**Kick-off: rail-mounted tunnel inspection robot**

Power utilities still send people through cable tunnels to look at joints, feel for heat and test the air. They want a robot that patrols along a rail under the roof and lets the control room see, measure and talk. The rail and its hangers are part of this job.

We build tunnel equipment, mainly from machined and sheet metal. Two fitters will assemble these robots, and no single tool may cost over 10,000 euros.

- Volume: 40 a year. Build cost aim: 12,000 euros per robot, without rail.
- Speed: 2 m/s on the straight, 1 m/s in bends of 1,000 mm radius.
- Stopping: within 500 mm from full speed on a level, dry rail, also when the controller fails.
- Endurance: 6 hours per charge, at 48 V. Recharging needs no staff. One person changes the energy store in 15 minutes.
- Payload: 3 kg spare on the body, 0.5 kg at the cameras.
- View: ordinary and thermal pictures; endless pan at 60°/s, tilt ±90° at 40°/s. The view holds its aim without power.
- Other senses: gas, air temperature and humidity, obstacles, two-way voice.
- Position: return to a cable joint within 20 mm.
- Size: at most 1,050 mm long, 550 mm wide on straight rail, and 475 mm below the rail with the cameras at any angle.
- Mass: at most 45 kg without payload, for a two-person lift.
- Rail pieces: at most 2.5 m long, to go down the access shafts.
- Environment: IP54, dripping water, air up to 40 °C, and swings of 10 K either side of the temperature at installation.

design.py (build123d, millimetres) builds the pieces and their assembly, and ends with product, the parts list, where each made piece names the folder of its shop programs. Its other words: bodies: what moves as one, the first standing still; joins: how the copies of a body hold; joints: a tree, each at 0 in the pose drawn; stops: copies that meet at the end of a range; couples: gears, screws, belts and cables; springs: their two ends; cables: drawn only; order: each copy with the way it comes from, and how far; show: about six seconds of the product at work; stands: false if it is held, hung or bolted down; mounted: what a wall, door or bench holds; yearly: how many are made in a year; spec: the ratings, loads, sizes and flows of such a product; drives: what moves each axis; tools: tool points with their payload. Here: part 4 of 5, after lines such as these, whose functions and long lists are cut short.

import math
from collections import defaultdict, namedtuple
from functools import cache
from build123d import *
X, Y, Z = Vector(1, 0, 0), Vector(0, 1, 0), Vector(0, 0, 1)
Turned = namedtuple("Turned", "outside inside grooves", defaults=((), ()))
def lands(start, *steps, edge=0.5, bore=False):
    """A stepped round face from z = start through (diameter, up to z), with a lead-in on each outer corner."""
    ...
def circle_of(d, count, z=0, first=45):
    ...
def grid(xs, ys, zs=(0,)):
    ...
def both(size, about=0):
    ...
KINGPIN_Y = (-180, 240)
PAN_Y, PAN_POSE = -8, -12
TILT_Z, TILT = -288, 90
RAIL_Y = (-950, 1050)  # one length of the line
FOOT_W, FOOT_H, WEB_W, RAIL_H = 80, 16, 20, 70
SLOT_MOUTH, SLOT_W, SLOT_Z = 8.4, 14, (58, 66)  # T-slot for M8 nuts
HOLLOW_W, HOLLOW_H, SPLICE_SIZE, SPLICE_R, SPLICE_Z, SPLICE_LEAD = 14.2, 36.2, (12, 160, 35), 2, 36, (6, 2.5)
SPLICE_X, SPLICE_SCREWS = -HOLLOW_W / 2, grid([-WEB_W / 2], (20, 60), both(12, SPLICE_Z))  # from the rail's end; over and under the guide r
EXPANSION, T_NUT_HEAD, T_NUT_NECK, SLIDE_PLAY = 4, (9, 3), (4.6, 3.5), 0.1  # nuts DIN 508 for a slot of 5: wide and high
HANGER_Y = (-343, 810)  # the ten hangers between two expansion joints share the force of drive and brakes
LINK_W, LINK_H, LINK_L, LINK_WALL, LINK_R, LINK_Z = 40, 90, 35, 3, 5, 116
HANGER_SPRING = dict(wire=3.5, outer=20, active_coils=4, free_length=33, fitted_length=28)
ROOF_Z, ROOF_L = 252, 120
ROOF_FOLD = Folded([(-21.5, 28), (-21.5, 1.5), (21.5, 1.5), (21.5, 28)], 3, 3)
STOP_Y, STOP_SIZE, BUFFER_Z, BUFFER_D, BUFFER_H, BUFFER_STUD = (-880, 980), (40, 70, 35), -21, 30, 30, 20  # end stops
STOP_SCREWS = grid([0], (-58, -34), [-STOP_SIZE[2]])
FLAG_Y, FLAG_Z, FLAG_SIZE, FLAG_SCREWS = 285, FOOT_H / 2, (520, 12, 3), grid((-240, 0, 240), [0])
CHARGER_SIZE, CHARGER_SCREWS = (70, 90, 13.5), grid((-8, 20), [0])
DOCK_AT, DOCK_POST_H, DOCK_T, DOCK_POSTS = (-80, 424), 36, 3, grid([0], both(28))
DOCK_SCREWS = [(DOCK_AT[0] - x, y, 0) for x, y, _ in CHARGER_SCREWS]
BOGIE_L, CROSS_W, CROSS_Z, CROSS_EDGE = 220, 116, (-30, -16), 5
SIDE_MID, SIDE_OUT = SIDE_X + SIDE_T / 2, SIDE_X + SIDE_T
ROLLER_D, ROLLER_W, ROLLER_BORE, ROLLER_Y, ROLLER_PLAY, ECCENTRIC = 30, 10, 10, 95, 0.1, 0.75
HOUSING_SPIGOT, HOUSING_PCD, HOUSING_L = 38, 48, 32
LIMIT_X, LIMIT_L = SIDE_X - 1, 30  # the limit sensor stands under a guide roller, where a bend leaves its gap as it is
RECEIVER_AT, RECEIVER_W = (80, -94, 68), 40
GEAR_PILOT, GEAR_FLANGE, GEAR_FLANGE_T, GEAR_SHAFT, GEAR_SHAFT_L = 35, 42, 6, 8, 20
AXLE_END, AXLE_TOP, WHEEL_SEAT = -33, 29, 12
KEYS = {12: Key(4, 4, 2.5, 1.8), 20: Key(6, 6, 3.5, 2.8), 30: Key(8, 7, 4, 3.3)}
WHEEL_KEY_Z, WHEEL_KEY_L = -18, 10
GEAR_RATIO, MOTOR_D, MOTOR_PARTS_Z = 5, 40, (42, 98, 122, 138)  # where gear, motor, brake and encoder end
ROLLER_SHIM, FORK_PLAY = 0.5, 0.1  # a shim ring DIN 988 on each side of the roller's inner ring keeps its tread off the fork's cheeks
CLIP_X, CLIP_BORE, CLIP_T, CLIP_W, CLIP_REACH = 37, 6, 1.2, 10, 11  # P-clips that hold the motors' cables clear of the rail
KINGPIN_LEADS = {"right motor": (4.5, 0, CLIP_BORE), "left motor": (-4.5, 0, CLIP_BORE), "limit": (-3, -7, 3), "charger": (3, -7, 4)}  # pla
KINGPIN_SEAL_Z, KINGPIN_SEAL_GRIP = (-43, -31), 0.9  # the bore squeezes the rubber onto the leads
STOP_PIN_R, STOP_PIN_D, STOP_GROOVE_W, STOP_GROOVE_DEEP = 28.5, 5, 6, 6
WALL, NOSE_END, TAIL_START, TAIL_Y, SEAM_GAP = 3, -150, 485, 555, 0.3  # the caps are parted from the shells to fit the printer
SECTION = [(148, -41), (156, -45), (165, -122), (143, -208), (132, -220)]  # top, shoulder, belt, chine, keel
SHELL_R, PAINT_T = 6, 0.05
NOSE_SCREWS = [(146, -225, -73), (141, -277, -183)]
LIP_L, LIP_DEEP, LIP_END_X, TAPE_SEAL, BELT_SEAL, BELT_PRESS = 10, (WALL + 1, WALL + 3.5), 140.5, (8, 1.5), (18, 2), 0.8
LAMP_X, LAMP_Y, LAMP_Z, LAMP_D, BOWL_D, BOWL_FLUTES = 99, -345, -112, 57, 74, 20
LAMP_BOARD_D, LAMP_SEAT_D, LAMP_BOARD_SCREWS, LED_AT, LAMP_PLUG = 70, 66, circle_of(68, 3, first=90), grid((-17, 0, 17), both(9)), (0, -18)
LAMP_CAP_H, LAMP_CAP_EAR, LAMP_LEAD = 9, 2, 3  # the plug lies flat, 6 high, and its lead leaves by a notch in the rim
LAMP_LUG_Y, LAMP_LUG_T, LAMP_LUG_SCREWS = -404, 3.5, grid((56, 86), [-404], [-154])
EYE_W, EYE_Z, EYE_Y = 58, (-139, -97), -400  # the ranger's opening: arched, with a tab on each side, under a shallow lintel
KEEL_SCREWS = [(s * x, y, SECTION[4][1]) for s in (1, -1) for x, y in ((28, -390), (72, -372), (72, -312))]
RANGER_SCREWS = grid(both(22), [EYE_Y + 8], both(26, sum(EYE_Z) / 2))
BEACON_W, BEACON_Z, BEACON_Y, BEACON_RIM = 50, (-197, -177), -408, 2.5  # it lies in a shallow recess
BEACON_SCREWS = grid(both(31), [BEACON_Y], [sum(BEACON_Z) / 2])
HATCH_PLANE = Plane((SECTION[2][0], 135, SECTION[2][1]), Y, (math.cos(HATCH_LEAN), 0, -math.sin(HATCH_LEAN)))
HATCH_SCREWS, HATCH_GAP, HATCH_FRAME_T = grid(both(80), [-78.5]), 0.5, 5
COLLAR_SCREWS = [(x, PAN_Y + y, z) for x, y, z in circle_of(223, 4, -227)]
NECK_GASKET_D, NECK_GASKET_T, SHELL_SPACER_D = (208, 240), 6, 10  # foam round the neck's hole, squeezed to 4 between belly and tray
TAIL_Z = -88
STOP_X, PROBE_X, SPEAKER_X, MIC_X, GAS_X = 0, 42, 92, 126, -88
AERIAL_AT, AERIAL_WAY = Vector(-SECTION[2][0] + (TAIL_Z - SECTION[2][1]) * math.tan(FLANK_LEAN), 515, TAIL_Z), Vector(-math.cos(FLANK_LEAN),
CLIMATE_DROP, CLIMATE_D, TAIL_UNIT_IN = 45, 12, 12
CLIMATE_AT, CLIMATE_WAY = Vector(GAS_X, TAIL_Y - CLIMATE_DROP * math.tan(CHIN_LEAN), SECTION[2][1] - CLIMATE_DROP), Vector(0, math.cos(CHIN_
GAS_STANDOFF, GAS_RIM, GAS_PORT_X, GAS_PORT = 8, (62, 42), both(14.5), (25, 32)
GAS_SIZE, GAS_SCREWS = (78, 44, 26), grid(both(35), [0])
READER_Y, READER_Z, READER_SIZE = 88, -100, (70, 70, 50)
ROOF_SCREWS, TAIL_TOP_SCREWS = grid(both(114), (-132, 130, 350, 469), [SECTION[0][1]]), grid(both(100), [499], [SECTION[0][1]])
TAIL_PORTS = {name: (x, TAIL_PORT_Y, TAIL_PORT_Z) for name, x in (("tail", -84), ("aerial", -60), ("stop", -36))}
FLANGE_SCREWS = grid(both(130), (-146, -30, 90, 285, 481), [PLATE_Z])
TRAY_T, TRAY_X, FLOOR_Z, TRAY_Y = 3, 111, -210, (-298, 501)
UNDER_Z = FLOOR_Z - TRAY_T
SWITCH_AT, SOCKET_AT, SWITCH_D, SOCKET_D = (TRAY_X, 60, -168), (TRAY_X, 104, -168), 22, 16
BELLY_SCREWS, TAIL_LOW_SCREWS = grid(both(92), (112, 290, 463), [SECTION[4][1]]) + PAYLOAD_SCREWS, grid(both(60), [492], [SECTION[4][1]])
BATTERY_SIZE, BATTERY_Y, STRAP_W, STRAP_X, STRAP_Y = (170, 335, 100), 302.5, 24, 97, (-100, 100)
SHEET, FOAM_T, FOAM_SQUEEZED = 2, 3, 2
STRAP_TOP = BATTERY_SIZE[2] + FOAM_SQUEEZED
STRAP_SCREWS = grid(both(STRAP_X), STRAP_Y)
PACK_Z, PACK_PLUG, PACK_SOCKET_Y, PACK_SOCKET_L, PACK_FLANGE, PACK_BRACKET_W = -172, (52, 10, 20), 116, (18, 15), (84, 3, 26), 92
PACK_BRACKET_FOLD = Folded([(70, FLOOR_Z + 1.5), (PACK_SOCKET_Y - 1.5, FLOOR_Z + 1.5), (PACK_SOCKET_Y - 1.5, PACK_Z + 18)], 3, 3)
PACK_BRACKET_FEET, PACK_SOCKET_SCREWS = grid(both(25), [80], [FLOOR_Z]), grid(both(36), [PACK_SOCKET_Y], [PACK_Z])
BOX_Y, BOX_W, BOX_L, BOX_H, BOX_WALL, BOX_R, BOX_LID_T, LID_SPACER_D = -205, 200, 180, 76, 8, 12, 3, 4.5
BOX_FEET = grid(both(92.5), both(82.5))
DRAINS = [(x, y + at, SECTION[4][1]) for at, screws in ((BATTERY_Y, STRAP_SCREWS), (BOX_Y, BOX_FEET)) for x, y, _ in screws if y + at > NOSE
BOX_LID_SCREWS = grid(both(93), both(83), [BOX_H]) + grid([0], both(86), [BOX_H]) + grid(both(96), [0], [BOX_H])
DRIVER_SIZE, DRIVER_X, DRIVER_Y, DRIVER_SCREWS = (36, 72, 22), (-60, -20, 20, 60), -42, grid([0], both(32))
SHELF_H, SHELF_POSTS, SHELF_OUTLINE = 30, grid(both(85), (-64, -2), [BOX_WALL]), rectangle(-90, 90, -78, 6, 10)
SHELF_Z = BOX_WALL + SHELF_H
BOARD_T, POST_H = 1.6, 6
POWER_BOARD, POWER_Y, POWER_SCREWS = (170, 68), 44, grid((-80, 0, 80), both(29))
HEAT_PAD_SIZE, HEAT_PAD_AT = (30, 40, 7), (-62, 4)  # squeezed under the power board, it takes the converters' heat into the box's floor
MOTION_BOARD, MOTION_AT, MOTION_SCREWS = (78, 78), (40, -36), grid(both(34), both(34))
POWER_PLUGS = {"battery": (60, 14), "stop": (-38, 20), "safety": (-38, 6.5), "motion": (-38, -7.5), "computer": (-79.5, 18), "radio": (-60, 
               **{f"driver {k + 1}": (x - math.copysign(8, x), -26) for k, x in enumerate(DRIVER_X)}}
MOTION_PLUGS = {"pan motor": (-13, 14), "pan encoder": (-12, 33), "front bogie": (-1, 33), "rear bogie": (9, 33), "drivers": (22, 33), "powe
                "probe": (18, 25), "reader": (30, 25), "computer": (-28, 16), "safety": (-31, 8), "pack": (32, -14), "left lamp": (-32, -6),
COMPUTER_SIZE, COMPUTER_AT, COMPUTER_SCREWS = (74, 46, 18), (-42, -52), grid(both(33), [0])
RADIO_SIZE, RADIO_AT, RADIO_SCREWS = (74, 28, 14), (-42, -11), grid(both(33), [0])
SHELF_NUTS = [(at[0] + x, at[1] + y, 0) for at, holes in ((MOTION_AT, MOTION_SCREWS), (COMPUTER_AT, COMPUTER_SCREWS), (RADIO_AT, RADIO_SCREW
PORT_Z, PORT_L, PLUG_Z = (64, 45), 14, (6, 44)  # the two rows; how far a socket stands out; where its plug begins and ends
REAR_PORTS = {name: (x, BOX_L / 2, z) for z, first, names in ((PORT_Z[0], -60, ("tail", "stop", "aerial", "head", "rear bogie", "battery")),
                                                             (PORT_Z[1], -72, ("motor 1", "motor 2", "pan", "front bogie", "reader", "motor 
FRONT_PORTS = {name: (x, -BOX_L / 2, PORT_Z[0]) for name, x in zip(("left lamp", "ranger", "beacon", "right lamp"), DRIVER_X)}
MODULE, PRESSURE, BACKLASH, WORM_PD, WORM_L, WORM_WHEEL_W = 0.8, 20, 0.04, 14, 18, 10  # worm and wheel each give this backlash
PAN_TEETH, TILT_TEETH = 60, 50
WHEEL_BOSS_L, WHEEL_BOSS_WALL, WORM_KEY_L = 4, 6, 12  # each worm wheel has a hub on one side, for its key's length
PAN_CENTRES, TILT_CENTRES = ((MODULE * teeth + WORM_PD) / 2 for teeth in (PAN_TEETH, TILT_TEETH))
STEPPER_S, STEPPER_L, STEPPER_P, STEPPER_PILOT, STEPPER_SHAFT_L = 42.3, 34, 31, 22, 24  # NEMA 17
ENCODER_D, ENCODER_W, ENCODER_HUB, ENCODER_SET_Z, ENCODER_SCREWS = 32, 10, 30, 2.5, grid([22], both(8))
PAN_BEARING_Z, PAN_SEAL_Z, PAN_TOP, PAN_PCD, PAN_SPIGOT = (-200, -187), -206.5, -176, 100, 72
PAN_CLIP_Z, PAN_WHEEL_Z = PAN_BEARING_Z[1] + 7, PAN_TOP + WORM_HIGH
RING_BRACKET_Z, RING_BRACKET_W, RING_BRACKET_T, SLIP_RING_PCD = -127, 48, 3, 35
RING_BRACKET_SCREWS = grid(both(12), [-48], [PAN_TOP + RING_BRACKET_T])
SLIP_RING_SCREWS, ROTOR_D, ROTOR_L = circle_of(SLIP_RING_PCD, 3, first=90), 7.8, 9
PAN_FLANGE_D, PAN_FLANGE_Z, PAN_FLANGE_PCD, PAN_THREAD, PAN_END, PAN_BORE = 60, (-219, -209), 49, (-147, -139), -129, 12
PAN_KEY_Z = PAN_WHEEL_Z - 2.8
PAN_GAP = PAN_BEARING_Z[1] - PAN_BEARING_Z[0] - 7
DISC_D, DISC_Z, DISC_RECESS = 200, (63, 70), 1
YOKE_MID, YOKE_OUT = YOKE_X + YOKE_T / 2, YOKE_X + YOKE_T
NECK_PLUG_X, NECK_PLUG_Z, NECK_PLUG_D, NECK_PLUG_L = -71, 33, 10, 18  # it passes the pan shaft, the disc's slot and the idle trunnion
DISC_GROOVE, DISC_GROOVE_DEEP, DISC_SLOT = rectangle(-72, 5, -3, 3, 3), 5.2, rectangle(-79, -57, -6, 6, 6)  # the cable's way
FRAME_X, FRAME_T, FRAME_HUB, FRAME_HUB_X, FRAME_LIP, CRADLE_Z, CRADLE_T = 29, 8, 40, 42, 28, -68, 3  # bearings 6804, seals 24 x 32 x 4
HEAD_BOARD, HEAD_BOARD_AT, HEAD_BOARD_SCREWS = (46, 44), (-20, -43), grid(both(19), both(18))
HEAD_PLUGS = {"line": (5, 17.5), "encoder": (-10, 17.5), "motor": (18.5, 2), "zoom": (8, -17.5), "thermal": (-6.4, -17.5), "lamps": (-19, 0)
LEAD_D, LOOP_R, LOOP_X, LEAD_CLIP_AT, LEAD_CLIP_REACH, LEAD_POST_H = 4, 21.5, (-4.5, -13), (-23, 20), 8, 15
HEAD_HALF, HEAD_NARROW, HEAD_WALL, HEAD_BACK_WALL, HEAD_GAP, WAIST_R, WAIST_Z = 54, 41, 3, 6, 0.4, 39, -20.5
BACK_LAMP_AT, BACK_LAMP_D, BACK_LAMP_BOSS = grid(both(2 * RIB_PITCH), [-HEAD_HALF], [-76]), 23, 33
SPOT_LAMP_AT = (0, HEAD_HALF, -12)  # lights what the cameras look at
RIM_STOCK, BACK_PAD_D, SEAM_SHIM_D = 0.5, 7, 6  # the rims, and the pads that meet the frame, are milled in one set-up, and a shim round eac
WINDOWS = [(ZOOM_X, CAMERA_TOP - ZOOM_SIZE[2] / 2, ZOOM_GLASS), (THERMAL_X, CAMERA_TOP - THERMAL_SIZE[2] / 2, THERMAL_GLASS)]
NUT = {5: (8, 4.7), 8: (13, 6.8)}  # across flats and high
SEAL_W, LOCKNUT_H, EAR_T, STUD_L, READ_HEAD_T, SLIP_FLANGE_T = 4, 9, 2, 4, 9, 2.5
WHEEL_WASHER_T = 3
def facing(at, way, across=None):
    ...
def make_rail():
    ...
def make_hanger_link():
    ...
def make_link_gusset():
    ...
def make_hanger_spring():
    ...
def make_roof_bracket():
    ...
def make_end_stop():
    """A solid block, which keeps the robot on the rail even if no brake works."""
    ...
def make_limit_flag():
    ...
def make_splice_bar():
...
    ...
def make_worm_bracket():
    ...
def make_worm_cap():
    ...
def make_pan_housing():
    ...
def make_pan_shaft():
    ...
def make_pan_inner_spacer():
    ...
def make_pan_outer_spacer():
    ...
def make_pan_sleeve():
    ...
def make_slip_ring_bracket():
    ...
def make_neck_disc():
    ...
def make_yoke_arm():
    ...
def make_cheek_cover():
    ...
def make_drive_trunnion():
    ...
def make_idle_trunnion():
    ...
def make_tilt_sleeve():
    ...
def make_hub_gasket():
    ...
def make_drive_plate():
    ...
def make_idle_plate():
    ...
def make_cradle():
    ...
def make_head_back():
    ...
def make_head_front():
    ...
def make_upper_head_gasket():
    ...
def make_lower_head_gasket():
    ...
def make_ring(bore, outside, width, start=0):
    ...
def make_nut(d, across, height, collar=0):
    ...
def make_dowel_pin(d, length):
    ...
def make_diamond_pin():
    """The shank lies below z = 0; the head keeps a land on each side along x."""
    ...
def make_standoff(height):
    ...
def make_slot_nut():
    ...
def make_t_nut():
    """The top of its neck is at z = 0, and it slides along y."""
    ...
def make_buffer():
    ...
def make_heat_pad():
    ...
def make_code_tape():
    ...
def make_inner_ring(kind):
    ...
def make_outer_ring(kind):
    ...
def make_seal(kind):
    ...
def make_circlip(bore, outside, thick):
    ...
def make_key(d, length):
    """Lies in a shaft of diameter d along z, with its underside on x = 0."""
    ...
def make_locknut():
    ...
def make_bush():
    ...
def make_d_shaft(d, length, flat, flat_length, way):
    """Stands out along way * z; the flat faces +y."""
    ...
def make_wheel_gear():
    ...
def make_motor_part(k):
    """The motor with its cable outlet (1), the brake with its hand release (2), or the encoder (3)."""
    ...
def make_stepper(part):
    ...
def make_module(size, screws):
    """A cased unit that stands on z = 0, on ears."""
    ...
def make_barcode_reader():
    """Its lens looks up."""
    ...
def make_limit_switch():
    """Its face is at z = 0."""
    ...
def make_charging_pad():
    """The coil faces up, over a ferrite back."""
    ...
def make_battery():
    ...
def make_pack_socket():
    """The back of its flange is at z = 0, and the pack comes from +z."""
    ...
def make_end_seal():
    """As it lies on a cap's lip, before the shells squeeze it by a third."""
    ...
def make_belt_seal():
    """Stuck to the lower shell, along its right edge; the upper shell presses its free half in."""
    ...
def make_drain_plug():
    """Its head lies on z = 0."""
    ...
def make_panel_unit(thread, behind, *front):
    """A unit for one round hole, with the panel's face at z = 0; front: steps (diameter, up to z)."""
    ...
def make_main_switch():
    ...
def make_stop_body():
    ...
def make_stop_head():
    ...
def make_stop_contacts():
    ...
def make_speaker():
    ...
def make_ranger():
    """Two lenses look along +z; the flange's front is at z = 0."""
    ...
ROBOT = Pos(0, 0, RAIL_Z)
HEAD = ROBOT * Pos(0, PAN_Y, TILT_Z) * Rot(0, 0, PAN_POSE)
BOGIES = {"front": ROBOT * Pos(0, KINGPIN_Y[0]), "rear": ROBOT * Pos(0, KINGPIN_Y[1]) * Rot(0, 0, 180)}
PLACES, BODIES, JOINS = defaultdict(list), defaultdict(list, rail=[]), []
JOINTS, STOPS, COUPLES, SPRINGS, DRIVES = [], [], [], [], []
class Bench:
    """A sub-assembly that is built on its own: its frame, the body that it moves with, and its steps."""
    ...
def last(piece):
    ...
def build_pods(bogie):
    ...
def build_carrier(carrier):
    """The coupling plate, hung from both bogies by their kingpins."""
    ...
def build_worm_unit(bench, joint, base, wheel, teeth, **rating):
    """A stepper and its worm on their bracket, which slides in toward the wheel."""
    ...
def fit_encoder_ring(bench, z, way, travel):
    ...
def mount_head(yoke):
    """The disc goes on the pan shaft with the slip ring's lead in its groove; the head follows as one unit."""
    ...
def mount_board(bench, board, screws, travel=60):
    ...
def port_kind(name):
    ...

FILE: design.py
def build_control_box(box):
    case = box.put("Control box")
    for ports, way in ((REAR_PORTS, Y), (FRONT_PORTS, -Y)):
        for name, at in ports.items():
            box.screw(f"{port_kind(name)} socket", [at], way)
    floor = box.at(Pos(0, 0, BOX_WALL))
    for x in DRIVER_X:
        driver = floor.at(Pos(x, DRIVER_Y))
        driver.put("Servo driver", Z, travel=80)
        driver.screw("Cap screw M3x6", DRIVER_SCREWS, Z, EAR_T, 80)
    power = floor.at(Pos(0, POWER_Y))
    power.put("Heat pad", Z, Pos(*HEAT_PAD_AT), 80, glue=case)
    mount_board(power, "Power board", POWER_SCREWS, 80)
    box.screw("Standoff M3x30", SHELF_POSTS, Z, travel=80)
    shelf = box.aside("box shelf", Pos(0, 0, SHELF_Z + SHEET))
    shelf.screw("Clinch nut M3", SHELF_NUTS, -Z, SHEET, press=shelf.put("Box shelf", None, Pos(0, 0, -SHEET)))
    mount_board(shelf.at(Pos(*MOTION_AT)), "Motion board", MOTION_SCREWS)
    for name, at, screws in (("Computer", COMPUTER_AT, COMPUTER_SCREWS), ("Radio", RADIO_AT, RADIO_SCREWS)):
        shelf.at(Pos(*at)).put(name, Z)
        shelf.at(Pos(*at)).screw("Cap screw M3x6", screws, Z, EAR_T)
    box.take(shelf, Z, 60)
    box.screw("Cap screw M3x6", SHELF_POSTS, Z, SHELF_H + SHEET)
    box.put("Box gasket", Z, Pos(0, 0, BOX_H))
    box.screw("Lid spacer", BOX_LID_SCREWS, Z)
    box.put("Box lid", Z, Pos(0, 0, BOX_H + FOAM_SQUEEZED))
    box.screw("Cap screw M3x10", BOX_LID_SCREWS, Z, FOAM_SQUEEZED + BOX_LID_T)


def panel_unit(bench, name, at, way, wall):
    """A unit through a round hole, with its nut behind the wall."""
    bench.screw(name, [at], way, travel=70)
    bench.screw(f"{name} nut", [at], -way, wall)


def build_pan_unit(pan):
    """Bearings, shaft, worm drive, encoder and slip ring, built and tried on the bench."""
    housing = pan.put("Pan housing")
    pan.put("Pan seal", -Z, Pos(0, 0, PAN_SEAL_Z), press=housing)
    rings = [pan.bearing("Pan", Pos(0, 0, PAN_BEARING_Z[0]), Z, "yoke", "body")]
    pan.put("Pan outer spacer", Z, Pos(0, 0, PAN_BEARING_Z[1] - PAN_GAP))
    pan.at(body="yoke").put("Pan inner spacer", Z, Pos(0, 0, PAN_BEARING_Z[1] - PAN_GAP))
    rings.append(pan.bearing("Pan", Pos(0, 0, PAN_BEARING_Z[1]), Z, "yoke", "body"))
    pan.put("Retaining ring", Z, Pos(0, 0, PAN_CLIP_Z), snap=housing)
    spindle = pan.at(Rot(0, 0, 90 + PAN_POSE), "yoke")
    shaft = spindle.put("Pan shaft", -Z, travel=120)
    JOINS.extend(join for inner, outer in rings for join in ([inner, shaft, "press"], [outer, housing, "press"]))
    spindle.put("Pan sleeve", Z, Pos(0, 0, PAN_CLIP_Z), 150)
    spindle.put("Key 8x7x12", [X * 10, Z * 150], Pos(15 - KEYS[30].seat, 0, PAN_KEY_Z), press=shaft)
    wheel = spindle.put("Pan wheel", Z, Pos(0, 0, PAN_WHEEL_Z), 150)
    spindle.put("Locknut", Z, Pos(0, 0, PAN_WHEEL_Z + WORM_WHEEL_W / 2), 150)
    fit_encoder_ring(spindle, PAN_THREAD[1], Z, 150)
    sleeve = spindle.put("Drive sleeve", Z, Pos(0, 0, PAN_END + 4), 150, press=shaft)
    build_worm_unit(pan.at(Pos(0, PAN_CENTRES, PAN_TOP)), "pan", housing, wheel, PAN_TEETH, rated=2.5, peak=4.8, speed=60)
    bracket = pan.aside("pan encoder")
    bracket.put("Slip ring bracket")
    reader = bracket.at(Pos(0, 0, RING_BRACKET_Z - READ_HEAD_T) * Rot(0, 0, -90))
    reader.put("Read head", -Z, travel=20)
    reader.screw("Cap screw M3x12", ENCODER_SCREWS, -Z)
    pan.take(bracket, Z, 150)
    pan.screw("Cap screw M4x10", RING_BRACKET_SCREWS, Z, travel=150)
    ring = pan.at(Pos(0, 0, RING_BRACKET_Z + RING_BRACKET_T))
    ring.step([ring.copy("Slip ring stator"), ring.copy("Slip ring rotor", body="yoke")], Z, 100)
    JOINS.append([last("Slip ring rotor"), sleeve, "press"])
    ring.screw("Button screw M3x6", SLIP_RING_SCREWS, Z, SLIP_FLANGE_T, 100)
    pan.hinge("pan", "body", Z * FLOOR_Z, Z, moves="yoke")


def build_chassis(chassis):
    """The tray with the pan drive, the head, the control box and the battery's socket."""
    tray = chassis.put("Chassis tray")
    chassis.screw("Clinch nut M4", on_floor(COLLAR_SCREWS), Z, TRAY_T, 200, press=tray)
    chassis.screw("Flush nut M4", on_floor(BELLY_SCREWS + TAIL_LOW_SCREWS), Z, TRAY_T, 200, press=tray)  # they and their screws leave the battery's lane smooth
    for s in (1, -1):
        chassis.screw("Clinch nut M4", [(s * TRAY_X, y, z) for _, y, z in NOSE_SCREWS], -s * X, TRAY_T, press=tray)
    pan = chassis.aside("pan unit", Pos(0, PAN_Y))
    build_pan_unit(pan)
    chassis.take(pan, Z)
    chassis.at(Pos(0, PAN_Y)).screw("Button screw M6x12", circle_of(PAN_PCD, 4, UNDER_Z), -Z)
    panel_unit(chassis, "Main switch", SWITCH_AT, X, TRAY_T)
    panel_unit(chassis, "Charge socket", SOCKET_AT, X, TRAY_T)
    socket, thick = chassis.aside("pack socket"), PACK_BRACKET_FOLD.thick
    bracket = socket.put("Pack bracket")
    socket.screw("Clinch nut M4", PACK_BRACKET_FEET, Z, thick, press=bracket)
    socket.screw("Clinch nut M4", PACK_SOCKET_SCREWS, -Y, thick, press=bracket)
    socket.put("Pack socket", Y, facing((0, PACK_SOCKET_Y, PACK_Z), Y, X))
    socket.screw("Button screw M4x10", PACK_SOCKET_SCREWS, Y, PACK_FLANGE[1])
    chassis.take(socket, Z)
    chassis.screw("Button screw M4x10", on_floor(PACK_BRACKET_FEET), -Z)
    mount_head(Bench(chassis.name, HEAD, "yoke", chassis.steps))
    box = chassis.aside("control box", Pos(0, BOX_Y, FLOOR_Z))
    build_control_box(box)
    chassis.take(box, Z)
    chassis.screw("Low-head screw", on_floor(BOX_FEET, BOX_Y), -Z)


def build_battery(battery):
    battery.put("Battery tray")
    battery.put("Battery", Z, Pos(0, 0, SHEET), 200)
    for k, y in enumerate(STRAP_Y):
        strap = battery.aside(f"battery strap {k + 1}", Pos(0, y, SHEET))
        hoop = strap.put("Battery strap")
        strap.screw("Clinch nut M4", grid(both(STRAP_X), [0]), Z, SHEET, 120, press=hoop)
        strap.put("Battery pad", -Z, Pos(0, 0, STRAP_TOP - FOAM_T), 120, glue=hoop)
        battery.take(strap, Z)

def build_belly(belly):
    shell = belly.put("Lower shell")
    belly.screw("Shell spacer", [(x, y, SECTION[4][1]) for x, y, _ in BELLY_SCREWS + COLLAR_SCREWS], Z, WALL, 120, glue=shell)
    belly.put("Neck gasket", Z, Pos(0, PAN_Y, SECTION[4][1] + WALL), 120, glue=shell)
    for angle, way in ((0, -X), (180, X)):
        belly.put("Belt seal", way + Z, Pos(0, (NOSE_END + TAIL_START) / 2) * Rot(0, 0, angle), glue=shell)
    hatch = belly.at(HATCH_PLANE.offset(-WALL).location)
    frame = hatch.put("Hatch frame", -Z, Pos(0, 0, -HATCH_FRAME_T), glue=shell)
    hatch.screw("Insert M3x4", HATCH_SCREWS, Z, press=frame)
    door = hatch.aside("hatch")
    door.put("Hatch gasket", -Z, Pos(0, 0, -FOAM_T), glue=door.put("Hatch"))
    hatch.take(door, Z, 60)
    hatch.screw("Button screw M3x8", HATCH_SCREWS, Z, WALL)


def build_nose(nose):
    cap = nose.put("Nose cap")
    nose.put("End seal", Y, Pos(0, NOSE_END + LIP_L / 2), glue=cap)
    eye = (0, EYE_Y, sum(EYE_Z) / 2)
    nose.put("Ranger window", -Y, facing(eye, -Y, X), glue=cap)
    nose.put("Laser ranger", Y, facing(Vector(eye) + Y * 8, -Y, X), 260)
    nose.screw("Tapping screw 2.9x9.5", RANGER_SCREWS, Y, 3, 260)
    nose.step([nose.copy(part) for part in ("Beacon base", "Beacon blue lens", "Beacon red lens")], Y, 300)
    nose.screw("Tapping screw 2.9x9.5", BEACON_SCREWS, Y, 3, 280)
    for hand, s in (("right", 1), ("left", -1)):
        lamp, out = nose.aside(f"{hand} headlamp"), Vector(s, -1).normalized()
        reflector = lamp.put(f"Reflector {hand}")
        board = lamp.aside(f"{hand} lamp board", facing((s * LAMP_X, LAMP_Y + BOARD_T, LAMP_Z), -Y, X))
        board.put("Cup reflector", Z, Pos(0, 0, BOARD_T), glue=board.put("Lamp board"))
        lamp.take(board, Y, 60)
        behind = lamp.at(lamp.frame.inverse() * board.frame)
        behind.put("Lamp cap", -Z, glue=last("Lamp board"))  # a bead of silicone seals each face of the board
        JOINS.append([last("Lamp board"), reflector, "glue"])
        behind.screw("Tapping screw 2.9x9.5", LAMP_BOARD_SCREWS, -Z, LAMP_CAP_EAR)
        nose.take(lamp, out, 120)
        nose.screw("Tapping screw 2.9x9.5", [(s * x, y, z) for x, y, z in LAMP_LUG_SCREWS], Y, LAMP_LUG_T, 270)
        nose.put(f"Headlamp lens {hand}", out, glue=cap)


def build_tail(tail):
    cap = tail.put("Tail cap")
    tail.put("End seal", -Y, Pos(0, TAIL_START - LIP_L / 2), glue=cap)
    panel_unit(tail, "Aerial", AERIAL_AT, AERIAL_WAY, WALL)
    panel_unit(tail, "Climate probe", CLIMATE_AT, CLIMATE_WAY, WALL)
    tail.screw("Speaker", [(SPEAKER_X, TAIL_Y - WALL, TAIL_Z)], -Y, travel=80, glue=cap)
    tail.screw("Microphone", [(MIC_X, TAIL_Y - WALL, TAIL_Z)], -Y, travel=80, glue=cap)
    gas = tail.at(facing((GAS_X, TAIL_Y - WALL - GAS_STANDOFF, TAIL_Z), -Y, X))
    gas.put("Gas gasket", Z, Pos(0, 0, -FOAM_SQUEEZED), 80, glue=cap)
    gas.put("Gas sensor", Z, travel=80)
    gas.screw("Tapping screw 2.9x9.5", GAS_SCREWS, Z, EAR_T, 80)
    panel_unit(tail, "Ultrasonic sensor", (PROBE_X, TAIL_Y, TAIL_Z), Y, WALL)
    stop = tail.at(facing((STOP_X, TAIL_Y, TAIL_Z), Y, X))
    stop.step([stop.copy("Stop button body"), stop.copy("Stop button head")], Z)
    stop.screw("Stop button nut", [Z * -WALL], -Z, travel=80)
    stop.put("Stop button contacts", -Z, travel=80)


def build_robot(robot):
    for name, build, way in (("carrier", build_carrier, None), ("chassis", build_chassis, -Z)):
        bench = robot.aside(name)
        build(bench)
        robot.take(bench, way)
    robot.screw("Cap screw M5x10", FLANGE_SCREWS, -Z, TRAY_T, 180)
    box = robot.at(Pos(0, BOX_Y, FLOOR_Z))
    for name, at in sorted(REAR_PORTS.items(), key=lambda port: abs(port[1][0])):  # through the tray's windows
        box.put(f"{port_kind(name)} plug", [Y * (PORT_L - PLUG_Z[0] + 2), X * math.copysign(200, at[0])], facing(at, Y))
    belly = robot.aside("belly")
    build_belly(belly)
    robot.take(belly, -Z, 320)
    robot.screw("Button screw M4x10", BELLY_SCREWS, -Z)
    robot.put("Collar", -Z, Pos(0, PAN_Y), 220)
    robot.screw("Button screw M4x20", COLLAR_SCREWS, -Z)
    for hand, way in (("right", X), ("left", -X)):
        robot.put(f"Upper shell {hand}", way, travel=260)
    robot.screw("Button screw M4x10", ROOF_SCREWS, Z, PAINT_T)
    nose, tail = robot.aside("nose"), robot.aside("tail")
    build_nose(nose)
    robot.take(nose, -Y, 200)
    for s in (1, -1):
        for x, y, z in NOSE_SCREWS:
            robot.screw(f"Cap screw M4x{x - TRAY_X + TRAY_T + 2}", [(s * x, y, z)], s * X)
    for at in sorted(FRONT_PORTS.values(), key=lambda at: -abs(at[0])):  # through the keel's opening
        box.put("Signal plug", [Y * -20, X * -at[0] / 4, Z * -120], facing(at, -Y))
    robot.put("Keel cover", -Z, Pos(0, 0, SECTION[4][1]))
    robot.screw("Tapping screw 2.9x9.5", KEEL_SCREWS, -Z)
    battery = robot.aside("battery", Pos(0, BATTERY_Y, FLOOR_Z))
    build_battery(battery)
    robot.take(battery, Y, 400)
    robot.screw("Button screw M4x10", on_floor(STRAP_SCREWS, BATTERY_Y), -Z)
    robot.screw("Drain plug", DRAINS, -Z, snap=last("Lower shell"))
    for name, at in TAIL_PORTS.items():  # with the tail cap held back on its leads
        robot.screw(f"{port_kind(name)} plug", [at], Y)
    build_tail(tail)
    robot.take(tail, Y, 80)
    robot.screw("Button screw M4x10", TAIL_TOP_SCREWS, Z)
    robot.screw("Button screw M4x10", TAIL_LOW_SCREWS, -Z)
    for end, frame in BOGIES.items():
        build_pods(Bench(robot.name, frame, f"{end} bogie", robot.steps))


def build_hanger(hanger):
    """The rail hangs on a rod that rests on a spring in the link."""
    top, spring = LINK_Z + LINK_H, LINK_Z + LINK_WALL + HANGER_SPRING["fitted_length"]
    link = hanger.put("Hanger link", None, Pos(0, 0, LINK_Z))
    for s in (1, -1):
        corners = [Plane((side * (LINK_WALL - LINK_W / 2), s * (LINK_L - LINK_WALL) / 2, z), side * X, -side * up * Y).location
                   for side in (1, -1) for z, up in ((LINK_Z + LINK_WALL, 1), (top - LINK_WALL, -1))]
        hanger.put("Link gusset", s * Y, corners, weld=link)
    hanger.put("Hex bolt M8x65", [Z * -67, Y * 60], facing(Z * (top - LINK_WALL), -Z))
    hanger.screw("Nut M8", [Z * top], Z, travel=80)
    hanger.screw("Nut M8", [Z * (ROOF_Z - NUT[8][1])], Z)
    hanger.put("Roof bracket", Z, Pos(0, 0, ROOF_Z))
    hanger.screw("Nut M8", [Z * (ROOF_Z + ROOF_FOLD.thick)], Z)
    hanger.put("Hanger spring", [Z * 15, Y * 60], Pos(0, 0, LINK_Z + LINK_WALL))
    hanger.put("Spring washer", Y, Pos(0, 0, spring))
    hanger.put("Threaded rod M8x100", -Z, Pos(0, 0, SLOT_Z[0] + 101))
    hanger.put("Nyloc nut M8", [Z * 15, Y * 60], Pos(0, 0, spring + 2))
    for piece, z in (("Nut M8", LINK_Z - NUT[8][1]), ("Coupling nut", RAIL_H + 1.6), ("Washer M8", RAIL_H), ("Slot nut", SLOT_Z[1])):
        hanger.put(piece, -Z, Pos(0, 0, z), 80)


def build_dock(dock):
    """The charging pad on two posts, which slide along the rail's slot."""
    top = RAIL_H + DOCK_POST_H
    dock.put("Dock plate", None, Pos(0, 0, top))
    dock.put("Charger transmitter", -Z, Pos(DOCK_AT[0], 0, top) * Rot(0, 180, 0))
    dock.screw("Button screw M4x8", DOCK_SCREWS, Z, top + DOCK_T)
    dock.screw("Cap screw M8x50", DOCK_POSTS, Z, top + DOCK_T)
    dock.screw("Dock post", DOCK_POSTS, -Z, -top)
    dock.put("Slot nut", -Z, [Pos(x, y, SLOT_Z[1]) for x, y, _ in DOCK_POSTS])


def build_line(line):
    rail, ends = line.put("Rail"), [line.at(Pos(0, y) * Rot(0, 0, angle)) for y, angle in zip(STOP_Y, (0, 180))]
    line.put("Code tape", -Z, glue=rail)
    line.put("Splice bar", Y, Pos(0, RAIL_Y[1]), SPLICE_SIZE[1])  # it waits for the next length
    line.screw("Countersunk screw M4x12", [(x, RAIL_Y[1] - y, z) for x, y, z in SPLICE_SCREWS], -X)
    for end in ends:
        flag = end.at(Plane((-FOOT_W / 2 - FLAG_SIZE[2], FLAG_Y, FLAG_Z), Y, X).location)
        flag.put("Limit flag", -Z)
        flag.screw("Countersunk screw M3x8", FLAG_SCREWS, -Z)
    dock = line.aside("dock", Pos(0, DOCK_AT[1]))
    build_dock(dock)
    line.take(dock, Y, RAIL_Y[1] - DOCK_AT[1] + 160)
    for k, y in enumerate(HANGER_Y):
        hanger = line.aside(f"hanger {k + 1}", Pos(0, y))
        build_hanger(hanger)
        line.take(hanger, Y * (2 * k - 1), abs(RAIL_Y[k] - y) + 60)
    robot = line.aside("robot", body="body")
    build_robot(robot)
    line.take(robot, -Y, TAIL_Y - RAIL_Y[0] + 100)
    reach = (STOP_Y[0] + BUFFER_H - KINGPIN_Y[0] + BOGIE_L / 2, STOP_Y[1] - BUFFER_H - KINGPIN_Y[1] - BOGIE_L / 2)
    for k, end in enumerate(ends):
        stop = end.aside(f"end stop {k + 1}")
        stop.put("End stop")
        STOPS.append({"joint": "travel", "at": reach[k], "between": [f"Cross member-{k + 1}", stop.screw("Buffer", [Z * BUFFER_Z], Y)]})
        end.take(stop, -Z, 60)
        end.screw("Countersunk screw M8x50", STOP_SCREWS, -Z)
    joint = line.aside("expansion joint", Pos(0, RAIL_Y[0]))
    bar = joint.at(body="expansion").put("Expansion bar", None, Pos(0, -EXPANSION / 2))
    nut = joint.put("T-nut", X, [facing((SPLICE_X, y, z), -X, Z) for _, y, z in SPLICE_SCREWS])
    line.take(joint, -Y, SPLICE_SIZE[1])
    line.at(Pos(0, RAIL_Y[0])).screw("Countersunk screw M4x12", SPLICE_SCREWS, -X)
    JOINTS.append({"name": "expansion", "type": "slide", "on": "rail", "moves": "expansion", "at": joint.point((0, 40, SPLICE_Z)), "axis": [0, 1, 0], "range": list(both(EXPANSION)), "holds_by": "load"})
    STOPS.extend({"joint": "expansion", "at": at, "between": [bar, nut]} for at in both(EXPANSION))
    JOINTS.insert(0, {"name": "travel", "type": "slide", "on": "rail", "moves": "body", "at": line.point(Y * sum(KINGPIN_Y) / 2), "axis": [0, 1, 0], "range": list(reach)})


LINE = Bench("line", ROBOT, "rail")
build_line(LINE)


# ---------------------------------------------------------------- cables
BEND = 3.2  # bend radius, in diameters
MAIN_CORE, DRIVER_CORE = 3.7, 2.4  # single cores of 4 and 1.5 mm2
CABLES = []


def cable(d, *legs, finish="black rubber"):
    """Legs (bench, corner, corner, ...); each corner is rounded."""
    corners = [(bench.body, Vector(bench.point(at))) for bench, *spots in legs for at in spots]
    ways = [(b - a).normalized() for (_, a), (_, b) in zip(corners, corners[1:])]
    through = [(*corners[0], ways[0])]
    for (body, at), u, v in zip(corners[1:], ways, ways[1:]):
        reach = BEND * d * math.tan(math.radians(u.get_angle(v)) / 2)
        through += [(body, at - u * reach, u), (body, at + v * reach, v)] if reach > 0.1 else [(body, at, u)]
    through.append((*corners[-1], ways[-1]))
    CABLES.append({"d": d, "finish": finish, "through": [[body, [round(c, 2) for c in at], [round(c, 4) for c in way]] for body, at, way in through]})


def lay_cables():
    body, yoke, head = Bench("", ROBOT, "body"), Bench("", HEAD, "yoke"), Bench("", HEAD, "head")
    box, (front, rear) = body.at(Pos(0, BOX_Y, FLOOR_Z)), (Bench("", frame, f"{end} bogie") for end, frame in BOGIES.items())
    ports, clipped = {name: Vector(at) for name, at in {**REAR_PORTS, **FRONT_PORTS}.items()}, CROSS_Z[1] + CLIP_T + CLIP_BORE / 2
    power = {name: Vector(x, y + POWER_Y, BOX_WALL + POST_H + BOARD_T) for name, (x, y) in POWER_PLUGS.items()}
    motion = {name: Vector(x + MOTION_AT[0], y + MOTION_AT[1], SHELF_Z + SHEET + POST_H + BOARD_T) for name, (x, y) in MOTION_PLUGS.items()}
    tilt = {name: Vector(POST_H + BOARD_T - FRAME_X, y + HEAD_BOARD_AT[0], z + HEAD_BOARD_AT[1]) for name, (y, z) in HEAD_PLUGS.items()}
    computer, radio = (lambda x, y, size=size: Vector(x, y, SHELF_Z + SHEET + size[2]) for size in (COMPUTER_SIZE, RADIO_SIZE))

    def onto(plug, z=PORT_Z[0]):
        return (plug.X, plug.Y, z), plug

    def at_port(name, out, shift=(0, 0, 0)):
        """A place on a port's axis, so far out from the box's wall."""
        return ports[name] + Y * math.copysign(1, ports[name].Y) * out + Vector(shift)

    def into(name, d, level=None, shift=(0, 0, 0)):
        """Into a plug's tail, straight or down from a level."""
        corner = at_port(name, PLUG_Z[1] + BEND * d + 1, shift)
        return box, *([(corner.X, corner.Y, level - FLOOR_Z)] if level else []), corner, at_port(name, PLUG_Z[1], (shift[0], 0, shift[2]))

    def inside(name, d, *corners, shift=(0, 0, 0), **finish):
        """A socket's own lead in the box."""
        cable(d, (box, at_port(name, -BOX_WALL, shift), *corners), **finish)

    def over_relays(name, d, plug, dx=0):
        corner = at_port(name, -BOX_WALL - 10, X * dx)
        inside(name, d, corner, (corner.X, corner.Y, 70), *onto(plug, 70), shift=X * dx)

    for name, bogie, s, level, entry in (("motor 1", rear, -1, -99, 72), ("motor 2", front, -1, -104, 33), ("motor 3", front, 1, -104, 33), ("motor 4", rear, 1, -99, 72)):
        side, outlet, hole, lane = s if bogie is front else -s, SIDE_OUT + HOUSING_L + MOTOR_PARTS_Z[0] + 2, KINGPIN_LEADS["right motor"][0], ports[name].X
        cable(CLIP_BORE, (bogie, (side * outlet, 0, 22.5), (side * 114, 0, 22.5), (side * 70, 0, clipped), (side * hole, 0, clipped), (side * hole, 0, KINGPIN_SEAL_Z[0])),
              (body, (s * hole, KINGPIN_Y[bogie is rear], level), (lane, -84 if bogie is front else 140, level)), into(name, CLIP_BORE, level), finish="orange rubber")
        inside(name, CLIP_BORE, (lane, 40, PORT_Z[1]), (s * entry, 8, 24), (s * entry, -14, 24), finish="orange rubber")
    x, y, d = KINGPIN_LEADS["limit"]
    limit = [(-LIMIT_X - LIMIT_L, -ROLLER_Y, FLAG_Z), (-108, -ROLLER_Y, FLAG_Z), (-108, -32, FLAG_Z), (-70, y, -12), (x, y, -12), (x, y, KINGPIN_SEAL_Z[0])]
    cable(d, (front, *limit), (body, (x, KINGPIN_Y[0] + y, -116)), into("front bogie", d, -116))
    cable(d, (rear, *limit), (body, (-x, KINGPIN_Y[1] - y, -90), (40, KINGPIN_Y[1] - y, -90), (60, 180, -90), (60, 20, -90)), into("rear bogie", d, -90))
    over_relays("front bogie", d, motion["front bogie"])
    inside("rear bogie", d, *onto(motion["rear bogie"]))
    back, (_, switch_y, switch_z) = PACK_SOCKET_Y - PACK_SOCKET_L[0], SWITCH_AT
    cable(3, (body, (40, READER_Y - READER_SIZE[1] / 2, -125), (40, -30, -125)), into("reader", 3, -125, (-1.6, 0, 0)))
    cable(3, (body, (-8, back, switch_z), (-8, 48, switch_z), (-8, 48, -121), (45, 40, -121), (45, -30, -121)), into("reader", 3, -121, (1.6, 0, 0)))
    over_relays("reader", 3, motion["reader"], -1.6)
    over_relays("reader", 3, motion["pack"], 1.6)

    cable(MAIN_CORE, (body, (8, back, switch_z), (8, switch_y, switch_z), (TRAY_X - 36, switch_y, switch_z)), finish="red rubber")
    cable(MAIN_CORE, (body, (85, switch_y - SWITCH_D / 2, switch_z), (85, 20, switch_z)), into("battery", MAIN_CORE, shift=(2, 0, 0)), finish="red rubber")
    cable(MAIN_CORE, (body, (0, back, PACK_Z - 5), (0, 68, PACK_Z - 5), (64, 68, PACK_Z - 5), (64, 10, PACK_Z - 5)), into("battery", MAIN_CORE, shift=(-2, 0, 0)))
    for s, colour in ((1, "red"), (-1, "black")):
        inside("battery", MAIN_CORE, *onto(power["battery"] + X * s * 3.6), shift=(2 * s, 0, 0), finish=f"{colour} rubber")
    cable(4, (body, (TRAY_X - 14, SOCKET_AT[1], switch_z), (70, SOCKET_AT[1], switch_z), (50, back - 14, switch_z), (20, back - 14, switch_z), (20, back, switch_z)), finish="red rubber")
    (x, y, d), pad = KINGPIN_LEADS["charger"], Vector(RECEIVER_AT) + Vector(24, CHARGER_SIZE[1] / 2, CHARGER_SIZE[2] / 2)
    cable(d, (rear, pad, (pad.X, -32, pad.Z), (pad.X, -32, 10), (70, y, -10), (x, y, -10), (x, y, KINGPIN_SEAL_Z[0])),
          (body, (-x, KINGPIN_Y[1] - y, -93), (-46, KINGPIN_Y[1] - y, -93), (-46, back - 18, -93), (-46, back - 18, switch_z), (-20, back - 18, switch_z), (-20, back, switch_z)), finish="red rubber")
    for k in range(len(DRIVER_X)):
        for s, colour in ((1, "red"), (-1, "black")):
            pin = power[f"driver {k + 1}"] + X * s * 2 * (-1) ** k
            cable(DRIVER_CORE, (box, *onto(pin, 27)[::-1], (pin.X, -14, 27)), finish=f"{colour} rubber")
    cable(3, (box, *onto(power["brakes"], 36)[::-1], (-66, 50, 36), (-66, 24, 25), (-66, -14, 25)), finish="yellow rubber")
    for x in DRIVER_X[1:]:
        cable(2, (box, (x - 22, -30, 20), (x - 18, -30, 20)))
        cable(3, (box, (x - 22, -22, 20), (x - 18, -22, 20)), finish="yellow rubber")
    cable(2, (box, *onto(motion["drivers"], 56)[::-1], (62, 12, 56), (62, 12, 26), (62, -14, 26)))
    cable(4, (box, *onto(power["motion"], 74)[::-1], *onto(motion["power"], 74)), finish="red rubber")
    cable(3.5, (box, *onto(power["safety"], 60)[::-1], *onto(motion["safety"], 60)), finish="yellow rubber")
    cable(3, (box, *onto(power["computer"], 73)[::-1], *onto(computer(-28, -36), 73)), finish="red rubber")
    cable(3, (box, *onto(power["radio"], 48)[::-1], (power["radio"].X, RADIO_AT[1] + RADIO_SIZE[1] / 2, 48)), finish="red rubber")
    cable(3, (box, *onto(motion["computer"], 72)[::-1], *onto(computer(-20, -44), 72)))
    cable(3, (box, *onto(radio(-66, -11), 72)[::-1], *onto(computer(-66, -40), 72)))

    cable(4, (body, (-61, 2, PAN_WHEEL_Z), (-61, -14, PAN_WHEEL_Z)), into("pan", 4, shift=(0, 0, -2)))
    cable(3, (body, (-12, -30, -133), (-33, -30, -133), (-31, -50, -150)), into("pan", 3, shift=(0, 0, 2)))
    over_relays("pan", 3, motion["pan motor"], -1.5)
    over_relays("pan", 2.4, motion["pan encoder"], 1.5)
    cable(LEAD_D, (body, (0, PAN_Y, RING_BRACKET_Z + RING_BRACKET_T + SLIP_FLANGE_T + 26), (0, PAN_Y, -80)), into("head", LEAD_D, -80))
    inside("head", LEAD_D, *onto(motion["head"]))

    def from_bracket(name, d, lane, level, shift=(0, 0, 0), late=0, **finish):
        """From a socket on the tail's bracket to the box."""
        at = Vector(TAIL_PORTS[name]) + Vector(shift)
        cable(d, (body, at - Y * BOX_WALL, at - Y * 25, (lane, 310, level), (lane, 20, level)), into(name, d, level, tuple(Vector(shift) + Y * late)), **finish)

    def looped(name, d, unit, way, low, shift=(0, 0, 0), **finish):
        """From a unit in the tail cap, down through a slack loop, to its plug on the bracket."""
        plug, reach = Vector(TAIL_PORTS[name]) + Y * PLUG_Z[1] + Vector(shift), BEND * d + 0.5
        start, end = Vector(unit) + way * reach, plug + Y * (reach + 1.3 + shift[2])
        cable(d, (body, unit, start, (start.X, min(start.Y, 515), low), (end.X, end.Y, low), end, plug), **finish)

    looped("stop", 4, (5, TAIL_Y - 47, TAIL_Z - 5), -Y, -195, finish="yellow rubber")
    from_bracket("stop", 4, -58, -93, finish="yellow rubber")
    inside("stop", 4, *onto(power["stop"]), finish="yellow rubber")
    looped("aerial", 3, AERIAL_AT - AERIAL_WAY * TAIL_UNIT_IN, -AERIAL_WAY, -182)
    from_bracket("aerial", 3, -66, TAIL_Z)
    inside("aerial", 3, *onto(radio(-46, -8), 65))
    for k, (x, y, dx, dz, plug) in enumerate(((GAS_X - 22, 518, -1.3, -1.3, motion["gas"]), (PROBE_X, 510, 1.3, -1.3, motion["probe"]),
                                              (SPEAKER_X, 536, 1.3, 1.3, computer(-50, -34)), (MIC_X, 547.5, -1.3, 1.3, computer(-58, -34)))):
        looped("tail", 2.4, (x, y, TAIL_Z), -Y, -166 - 3 * k, (dx, 0, dz))
        from_bracket("tail", 2.4, dx - 84, dz - 78, (dx, 0, dz), 2 - dz)
        inside("tail", 2.4, (ports["tail"].X + dx, 24, 67 + dz), *onto(plug, 67 + dz), shift=(dx, 0, dz))
    probe = CLIMATE_AT - CLIMATE_WAY * TAIL_UNIT_IN
    corner = probe - CLIMATE_WAY * 8
    cable(2.4, (body, probe, corner, (corner.X, corner.Y, TAIL_Z - GAS_SIZE[1] / 2)))

    for s, name in ((1, "right lamp"), (-1, "left lamp")):
        y, lane = LAMP_Y + BOARD_T + LAMP_LEAD / 2 + 0.2, ports[name].X
        cable(LAMP_LEAD, (body, (s * LAMP_X, y, LAMP_Z + LAMP_PLUG[1] - 4), (s * LAMP_X, y, -170), (lane, -362, -170), (lane, -362, FLOOR_Z + PORT_Z[0])), (box, at_port(name, PLUG_Z[1])))
    cable(3, (body, (-20, -360, sum(EYE_Z) / 2 - 18), (-20, -360, FLOOR_Z + PORT_Z[0])), (box, at_port("ranger", PLUG_Z[1])))
    cable(3, (body, (15, BEACON_Y + 12, -187), (15, -375, -187)), into("beacon", 3))
    for name in FRONT_PORTS:
        inside(name, 3, *onto(motion[name]))

    def off(name, x):
        return tilt[name], (x, tilt[name].Y, tilt[name].Z)

    groove = DISC_Z[1] - DISC_GROOVE_DEEP + 2.1
    cable(LEAD_D, (yoke, (0, 0, RING_BRACKET_Z + RING_BRACKET_T - ROTOR_L - TILT_Z), (0, 0, 140), (2, 0, 100), (2, 0, groove), (NECK_PLUG_X, 0, groove), (NECK_PLUG_X, 0, NECK_PLUG_Z + NECK_PLUG_L)))
    (first, final), swing, angles = LOOP_X, 2 * BEND * LEAD_D + 0.2, range(150, 720, 30)
    turns = [Vector(first + (final - first) * k / (len(angles) - 1), 0, LOOP_R).rotate(Axis.X, angle) for k, angle in enumerate(angles)]
    clip = Vector(LEAD_POST_H + CLIP_T + LEAD_D / 2 - FRAME_X, LEAD_CLIP_AT[0] - LEAD_CLIP_REACH, LEAD_CLIP_AT[1])
    cable(LEAD_D, (yoke, (NECK_PLUG_X, 0, NECK_PLUG_Z - NECK_PLUG_L), (NECK_PLUG_X, 0, 0), (-YOKE_OUT, 0, 0)),
          (head, (first, 0, 0), (first, 0, swing), (first, -swing, swing), (first, -swing, -6), *turns, clip + Z * 27, clip - Z * 24, *off("line", -6)[::-1]))
    cable(2, (head, *off("motor", -8), (-8, tilt["motor"].Y, -61), (-8, TILT_CENTRES - STEPPER_S / 2, -61)))
    cable(2, (head, *off("encoder", -13.5), (-13.5, -22, 0), (READ_HEAD_T - FRAME_X, -22, 0)))
    cable(3, (head, *off("zoom", -10), (4, -43, -60), (14, -43, WINDOWS[0][1]), (14, -30, WINDOWS[0][1])))
    cable(3, (head, *off("thermal", -10), (-10, -43, -60), (-14, -43, WINDOWS[1][1]), (-14, -3, WINDOWS[1][1])))
    x, y, z = SPOT_LAMP_AT
    for colour, s in (("red", 1), ("black", -1)):
        cable(1.4, (head, *[Vector(at) + Vector(0, s, 3) for at in off("lamps", -14 - s)], (-18, -8, s - 25), (-18, 22, s - 18), (x - 6, 38, z + 3 * s), (x - 6, y - 9, z + 3 * s)), finish=f"{colour} plastic")
    for x, _, z in BACK_LAMP_AT:
        for colour, lead, pin in (("red", x - 4, Z), ("black", x + 4, -Z)):
            out = -13 + 2 * pin.Z
            cable(1.4, (head, *[Vector(at) + pin * 1.2 for at in off("lamps", out)], (out, -39.5, -62 - 2 * pin.Z), (lead, -39.5, z), (lead, 9 - HEAD_HALF, z)), finish=f"{colour} plastic")


lay_cables()


def copies(piece, shape):
    return [place * shape for place in PLACES[piece]]


if __name__ == "__main__":
    assembly = Compound(children=[
        *copies("Rail", make_rail()),  # Rail
        *copies("Hanger link", make_hanger_link()),  # Hanger link
        *copies("Link gusset", make_link_gusset()),  # Link gusset
        *copies("Roof bracket", make_roof_bracket()),  # Roof bracket
        *copies("End stop", make_end_stop()),  # End stop
        *copies("Limit flag", make_limit_flag()),  # Limit flag
        *copies("Splice bar", make_splice_bar()),  # Splice bar
        *copies("Expansion bar", make_expansion_bar()),  # Expansion bar
        *copies("Dock plate", make_dock_plate()),  # Dock plate
        *copies("Hook", make_hook()),  # Hook
        *copies("Slip ring bracket", make_slip_ring_bracket()),  # Slip ring bracket
        *copies("Hanger spring", make_hanger_spring()),  # Hanger spring
        *copies("Arm spring", make_arm_spring()),  # Arm spring
        *copies("Cross member", make_cross_member()),  # Cross member
        *copies("Side plate", make_side_plate()),  # Side plate
        *copies("Axle housing", make_axle_housing()),  # Axle housing
        *copies("Wheel hub", make_wheel_hub()),  # Wheel hub
        *copies("Seal sleeve", make_seal_sleeve()),  # Seal sleeve
        *copies("Roller bracket", make_roller_bracket()),  # Roller bracket
        *copies("Roller arm", make_roller_arm()),  # Roller arm
        *copies("Kingpin housing", make_kingpin_housing()),  # Kingpin housing
        *copies("Coupling plate", make_coupling_plate()),  # Coupling plate
        *copies("Control box", make_control_box()),  # Control box
        *copies("Worm bracket", make_worm_bracket()),  # Worm bracket
        *copies("Worm cap", make_worm_cap()),  # Worm cap
        *copies("Pan housing", make_pan_housing()),  # Pan housing
        *copies("Pan inner spacer", make_pan_inner_spacer()),  # Pan inner spacer
        *copies("Pan outer spacer", make_pan_outer_spacer()),  # Pan outer spacer
        *copies("Pan sleeve", make_pan_sleeve()),  # Pan sleeve

        *copies("Neck disc", make_neck_disc()),  # Neck disc
        *copies("Yoke arm", make_yoke_arm()),  # Yoke arm
        *copies("Tilt sleeve", make_tilt_sleeve()),  # Tilt sleeve
        *copies("Drive plate", make_drive_plate()),  # Drive plate
        *copies("Idle plate", make_idle_plate()),  # Idle plate
        *copies("Stub axle", make_stub_axle()),  # Stub axle
        *copies("Kingpin", make_kingpin()),  # Kingpin
        *copies("Kingpin washer", make_kingpin_washer()),  # Kingpin washer
        *copies("Worm", make_worm()),  # Worm
        *copies("Eccentric pin", make_eccentric_pin()),  # Eccentric pin
        *copies("Pan shaft", make_pan_shaft()),  # Pan shaft
        *copies("Drive trunnion", make_drive_trunnion()),  # Drive trunnion
        *copies("Idle trunnion", make_idle_trunnion()),  # Idle trunnion
        *copies("Pan wheel", make_pan_wheel()),  # Pan wheel
        *copies("Tilt wheel", make_tilt_wheel()),  # Tilt wheel
        *copies("Wheel tyre", make_wheel_tyre()),  # Wheel tyre
        *copies("Reader bracket", make_reader_bracket()),  # Reader bracket
        *copies("Receiver bracket", make_receiver_bracket()),  # Receiver bracket
        *copies("Tail bracket", make_tail_bracket()),  # Tail bracket
        *copies("Pack bracket", make_pack_bracket()),  # Pack bracket
        *copies("Chassis tray", make_chassis_tray()),  # Chassis tray
        *copies("Battery tray", make_battery_tray()),  # Battery tray
        *copies("Battery strap", make_battery_strap()),  # Battery strap
        *copies("Box lid", make_box_lid()),  # Box lid
        *copies("Box shelf", make_box_shelf()),  # Box shelf
        *copies("Cradle", make_cradle()),  # Cradle
        *copies("Pod tub right", make_pod_tub_right()),  # Pod tub right
        *copies("Pod tub left", make_pod_tub_left()),  # Pod tub left
        *copies("Pod lid right", make_pod_lid_right()),  # Pod lid right
        *copies("Pod lid left", make_pod_lid_left()),  # Pod lid left
        *copies("Nose cap", make_nose_cap()),  # Nose cap
        *copies("Tail cap", make_tail_cap()),  # Tail cap
        *copies("Collar", make_collar()),  # Collar
        *copies("Cheek cover", make_cheek_cover()),  # Cheek cover
        *copies("Upper shell right", make_upper_shell_right()),  # Upper shell right
        *copies("Upper shell left", make_upper_shell_left()),  # Upper shell left
        *copies("Lower shell", make_lower_shell()),  # Lower shell
        *copies("Hatch", make_hatch()),  # Hatch
        *copies("Keel cover", make_keel_cover()),  # Keel cover
        *copies("Hatch frame", make_hatch_frame()),  # Hatch frame
        *copies("Headlamp lens right", make_headlamp_lens_right()),  # Headlamp lens right
        *copies("Headlamp lens left", make_headlamp_lens_left()),  # Headlamp lens left
        *copies("Reflector right", make_reflector_right()),  # Reflector right
        *copies("Reflector left", make_reflector_left()),  # Reflector left
        *copies("Lamp cap", make_lamp_cap()),  # Lamp cap
        *copies("Ranger window", make_ranger_window()),  # Ranger window
        *copies("Reader pane", make_reader_pane()),  # Reader pane
        *copies("Roof membrane", make_roof_membrane()),  # Roof membrane
        *copies("Head front", make_head_front()),  # Head front
        *copies("Head back", make_head_back()),  # Head back
        *copies("Upper head gasket", make_upper_head_gasket()),  # Upper head gasket
        *copies("Lower head gasket", make_lower_head_gasket()),  # Lower head gasket
        *copies("Box gasket", make_box_gasket()),  # Box gasket
        *copies("Hub gasket", make_hub_gasket()),  # Hub gasket
        *copies("Neck gasket", make_neck_gasket()),  # Neck gasket
        *copies("Hatch gasket", make_hatch_gasket()),  # Hatch gasket
        *copies("Gas gasket", make_gas_gasket()),  # Gas gasket
        *copies("Battery pad", make_battery_pad()),  # Battery pad
        *copies("Power board", make_power_board()),  # Power board
        *copies("Motion board", make_motion_board()),  # Motion board
        *copies("Head board", make_head_board()),  # Head board
        *copies("Lamp board", make_lamp_board()),  # Lamp board
        *copies("Wheel gear", make_wheel_gear()),  # Wheel gear
        *copies("Wheel motor", make_motor_part(1)),  # Wheel motor
        *copies("Wheel brake", make_motor_part(2)),  # Wheel brake
        *copies("Wheel encoder", make_motor_part(3)),  # Wheel encoder
        *copies("Gear shaft", make_d_shaft(GEAR_SHAFT, GEAR_SHAFT_L, 7, 16, -1)),  # Gear shaft
        *copies("Stepper caps", make_stepper("caps")),  # Stepper caps
        *copies("Stepper stator", make_stepper("stator")),  # Stepper stator
        *copies("Stepper shaft", make_d_shaft(5, STEPPER_SHAFT_L, 4.5, 15, 1)),  # Stepper shaft
        *copies("Axle bearing inner ring", make_inner_ring("Axle")),  # Axle bearing inner ring
        *copies("Axle bearing outer ring", make_outer_ring("Axle")),  # Axle bearing outer ring
        *copies("Tilt bearing inner ring", make_inner_ring("Tilt")),  # Tilt bearing inner ring
        *copies("Tilt bearing outer ring", make_outer_ring("Tilt")),  # Tilt bearing outer ring
        *copies("Swivel bearing inner ring", make_inner_ring("Swivel")),  # Swivel bearing inner ring
        *copies("Swivel bearing outer ring", make_outer_ring("Swivel")),  # Swivel bearing outer ring
        *copies("Pan bearing inner ring", make_inner_ring("Pan")),  # Pan bearing inner ring
        *copies("Pan bearing outer ring", make_outer_ring("Pan")),  # Pan bearing outer ring
        *copies("Worm bearing inner ring", make_inner_ring("Worm")),  # Worm bearing inner ring
        *copies("Worm bearing outer ring", make_outer_ring("Worm")),  # Worm bearing outer ring
        *copies("Axle seal", make_seal("Axle")),  # Axle seal
        *copies("Swivel seal", make_seal("Swivel")),  # Swivel seal
        *copies("Pan seal", make_seal("Pan")),  # Pan seal
        *copies("Tilt seal", make_seal("Tilt")),  # Tilt seal
        *copies("Roller bearing", make_inner_ring("Roller")),  # Roller bearing
        *copies("Roller tread", make_outer_ring("Roller")),  # Roller tread
        *copies("Axle circlip", make_circlip(27.3, 33.7, 1.2)),  # Axle circlip
        *copies("Tilt circlip", make_circlip(19, 24.2, 1.2)),  # Tilt circlip
        *copies("Retaining ring", make_circlip(42.5, 49.5, 1.75)),  # Retaining ring
        *copies("Key 4x4x10", make_key(WHEEL_SEAT, WHEEL_KEY_L)),  # Key 4x4x10
        *copies("Key 6x6x12", make_key(20, WORM_KEY_L)),  # Key 6x6x12
        *copies("Key 8x7x12", make_key(30, WORM_KEY_L)),  # Key 8x7x12
        *copies("Locknut", make_locknut()),  # Locknut
        *copies("Stop pin", make_dowel_pin(STOP_PIN_D, 16)),  # Stop pin
        *copies("Diamond pin", make_diamond_pin()),  # Diamond pin
        *copies("Wheel washer", make_ring(6.4, 17, WHEEL_WASHER_T)),  # Wheel washer
        *copies("Roller washer", make_ring(5.3, 15, 1)),  # Roller washer
        *copies("Bush washer", make_ring(6.4, 18, 1.6)),  # Bush washer
        *copies("Spring washer", make_ring(8.4, 24, 2)),  # Spring washer
        *copies("Rubber bush", make_bush()),  # Rubber bush
        *copies("Bush sleeve", make_ring(6.4, 9, 16)),  # Bush sleeve
        *copies("Shell spacer", make_ring(4.3, SHELL_SPACER_D, 4)),  # Shell spacer
        *copies("Lid spacer", make_ring(3.2, LID_SPACER_D, FOAM_SQUEEZED)),  # Lid spacer
        *copies("Seam shim", make_ring(3.2, SEAM_SHIM_D, 2 * HEAD_GAP)),  # Seam shim
        *copies("Roller shim", make_ring(ROLLER_BORE + 0.1, 16, ROLLER_SHIM)),  # Roller shim
        *copies("Coupling nut", make_nut(8, 13, 24)),  # Coupling nut
        *copies("Slot nut", make_slot_nut()),  # Slot nut
        *copies("T-nut", make_t_nut()),  # T-nut
        *copies("Buffer", make_buffer()),  # Buffer
        *copies("Code tape", make_code_tape()),  # Code tape
        *copies("Heat pad", make_heat_pad()),  # Heat pad
        *copies("Standoff M3x6", make_standoff(POST_H)),  # Standoff M3x6
        *copies("Standoff M3x15", make_standoff(LEAD_POST_H)),  # Standoff M3x15
        *copies("Standoff M3x30", make_standoff(SHELF_H)),  # Standoff M3x30
        *copies("Battery", make_battery()),  # Battery
        *copies("Pack socket", make_pack_socket()),  # Pack socket
        *copies("End seal", make_end_seal()),  # End seal
        *copies("Belt seal", make_belt_seal()),  # Belt seal
        *copies("Drain plug", make_drain_plug()),  # Drain plug
        *copies("Charger receiver", make_charging_pad()),  # Charger receiver
        *copies("Charger transmitter", make_charging_pad()),  # Charger transmitter
        *copies("Dock post", make_ring(8.4, 16, DOCK_POST_H)),  # Dock post
        *copies("Main switch", make_main_switch()),  # Main switch
        *copies("Main switch nut", make_nut(SWITCH_D, 26, 4)),  # Main switch nut
        *copies("Charge socket", make_panel_unit(SOCKET_D, 14, (19, 2), (15, 9))),  # Charge socket
        *copies("Charge socket nut", make_nut(SOCKET_D, 19, 3)),  # Charge socket nut
        *copies("Aerial", make_panel_unit(10, TAIL_UNIT_IN, (16, 8), (12, 30), (9, 60))),  # Aerial
        *copies("Aerial nut", make_nut(10, 14, 3)),  # Aerial nut
        *copies("Climate probe", make_panel_unit(CLIMATE_D, TAIL_UNIT_IN, (17, 4), (CLIMATE_D, 40))),  # Climate probe
        *copies("Climate probe nut", make_nut(CLIMATE_D, 16, 3)),  # Climate probe nut
        *copies("Ultrasonic sensor", make_panel_unit(18, 45, (24, 4))),  # Ultrasonic sensor
        *copies("Ultrasonic sensor nut", make_nut(18, 24, 4)),  # Ultrasonic sensor nut
        *copies("Stop button body", make_stop_body()),  # Stop button body
        *copies("Stop button head", make_stop_head()),  # Stop button head
        *copies("Stop button nut", make_ring(22, 29, 6)),  # Stop button nut
        *copies("Stop button contacts", make_stop_contacts()),  # Stop button contacts
        *copies("Servo driver", make_module(DRIVER_SIZE, DRIVER_SCREWS)),  # Servo driver
        *copies("Computer", make_module(COMPUTER_SIZE, COMPUTER_SCREWS)),  # Computer
        *copies("Radio", make_module(RADIO_SIZE, RADIO_SCREWS)),  # Radio
        *copies("Barcode reader", make_barcode_reader()),  # Barcode reader
        *copies("Limit switch", make_limit_switch()),  # Limit switch
        *copies("Limit switch nut", make_nut(8, 13, 4)),  # Limit switch nut
        *copies("Laser ranger", make_ranger()),  # Laser ranger
        *copies("Gas sensor", make_module(GAS_SIZE, GAS_SCREWS)),  # Gas sensor
        *copies("Speaker", make_speaker()),  # Speaker
        *copies("Microphone", plain(Turned(lands(0, (9.7, 4.5))))),  # Microphone
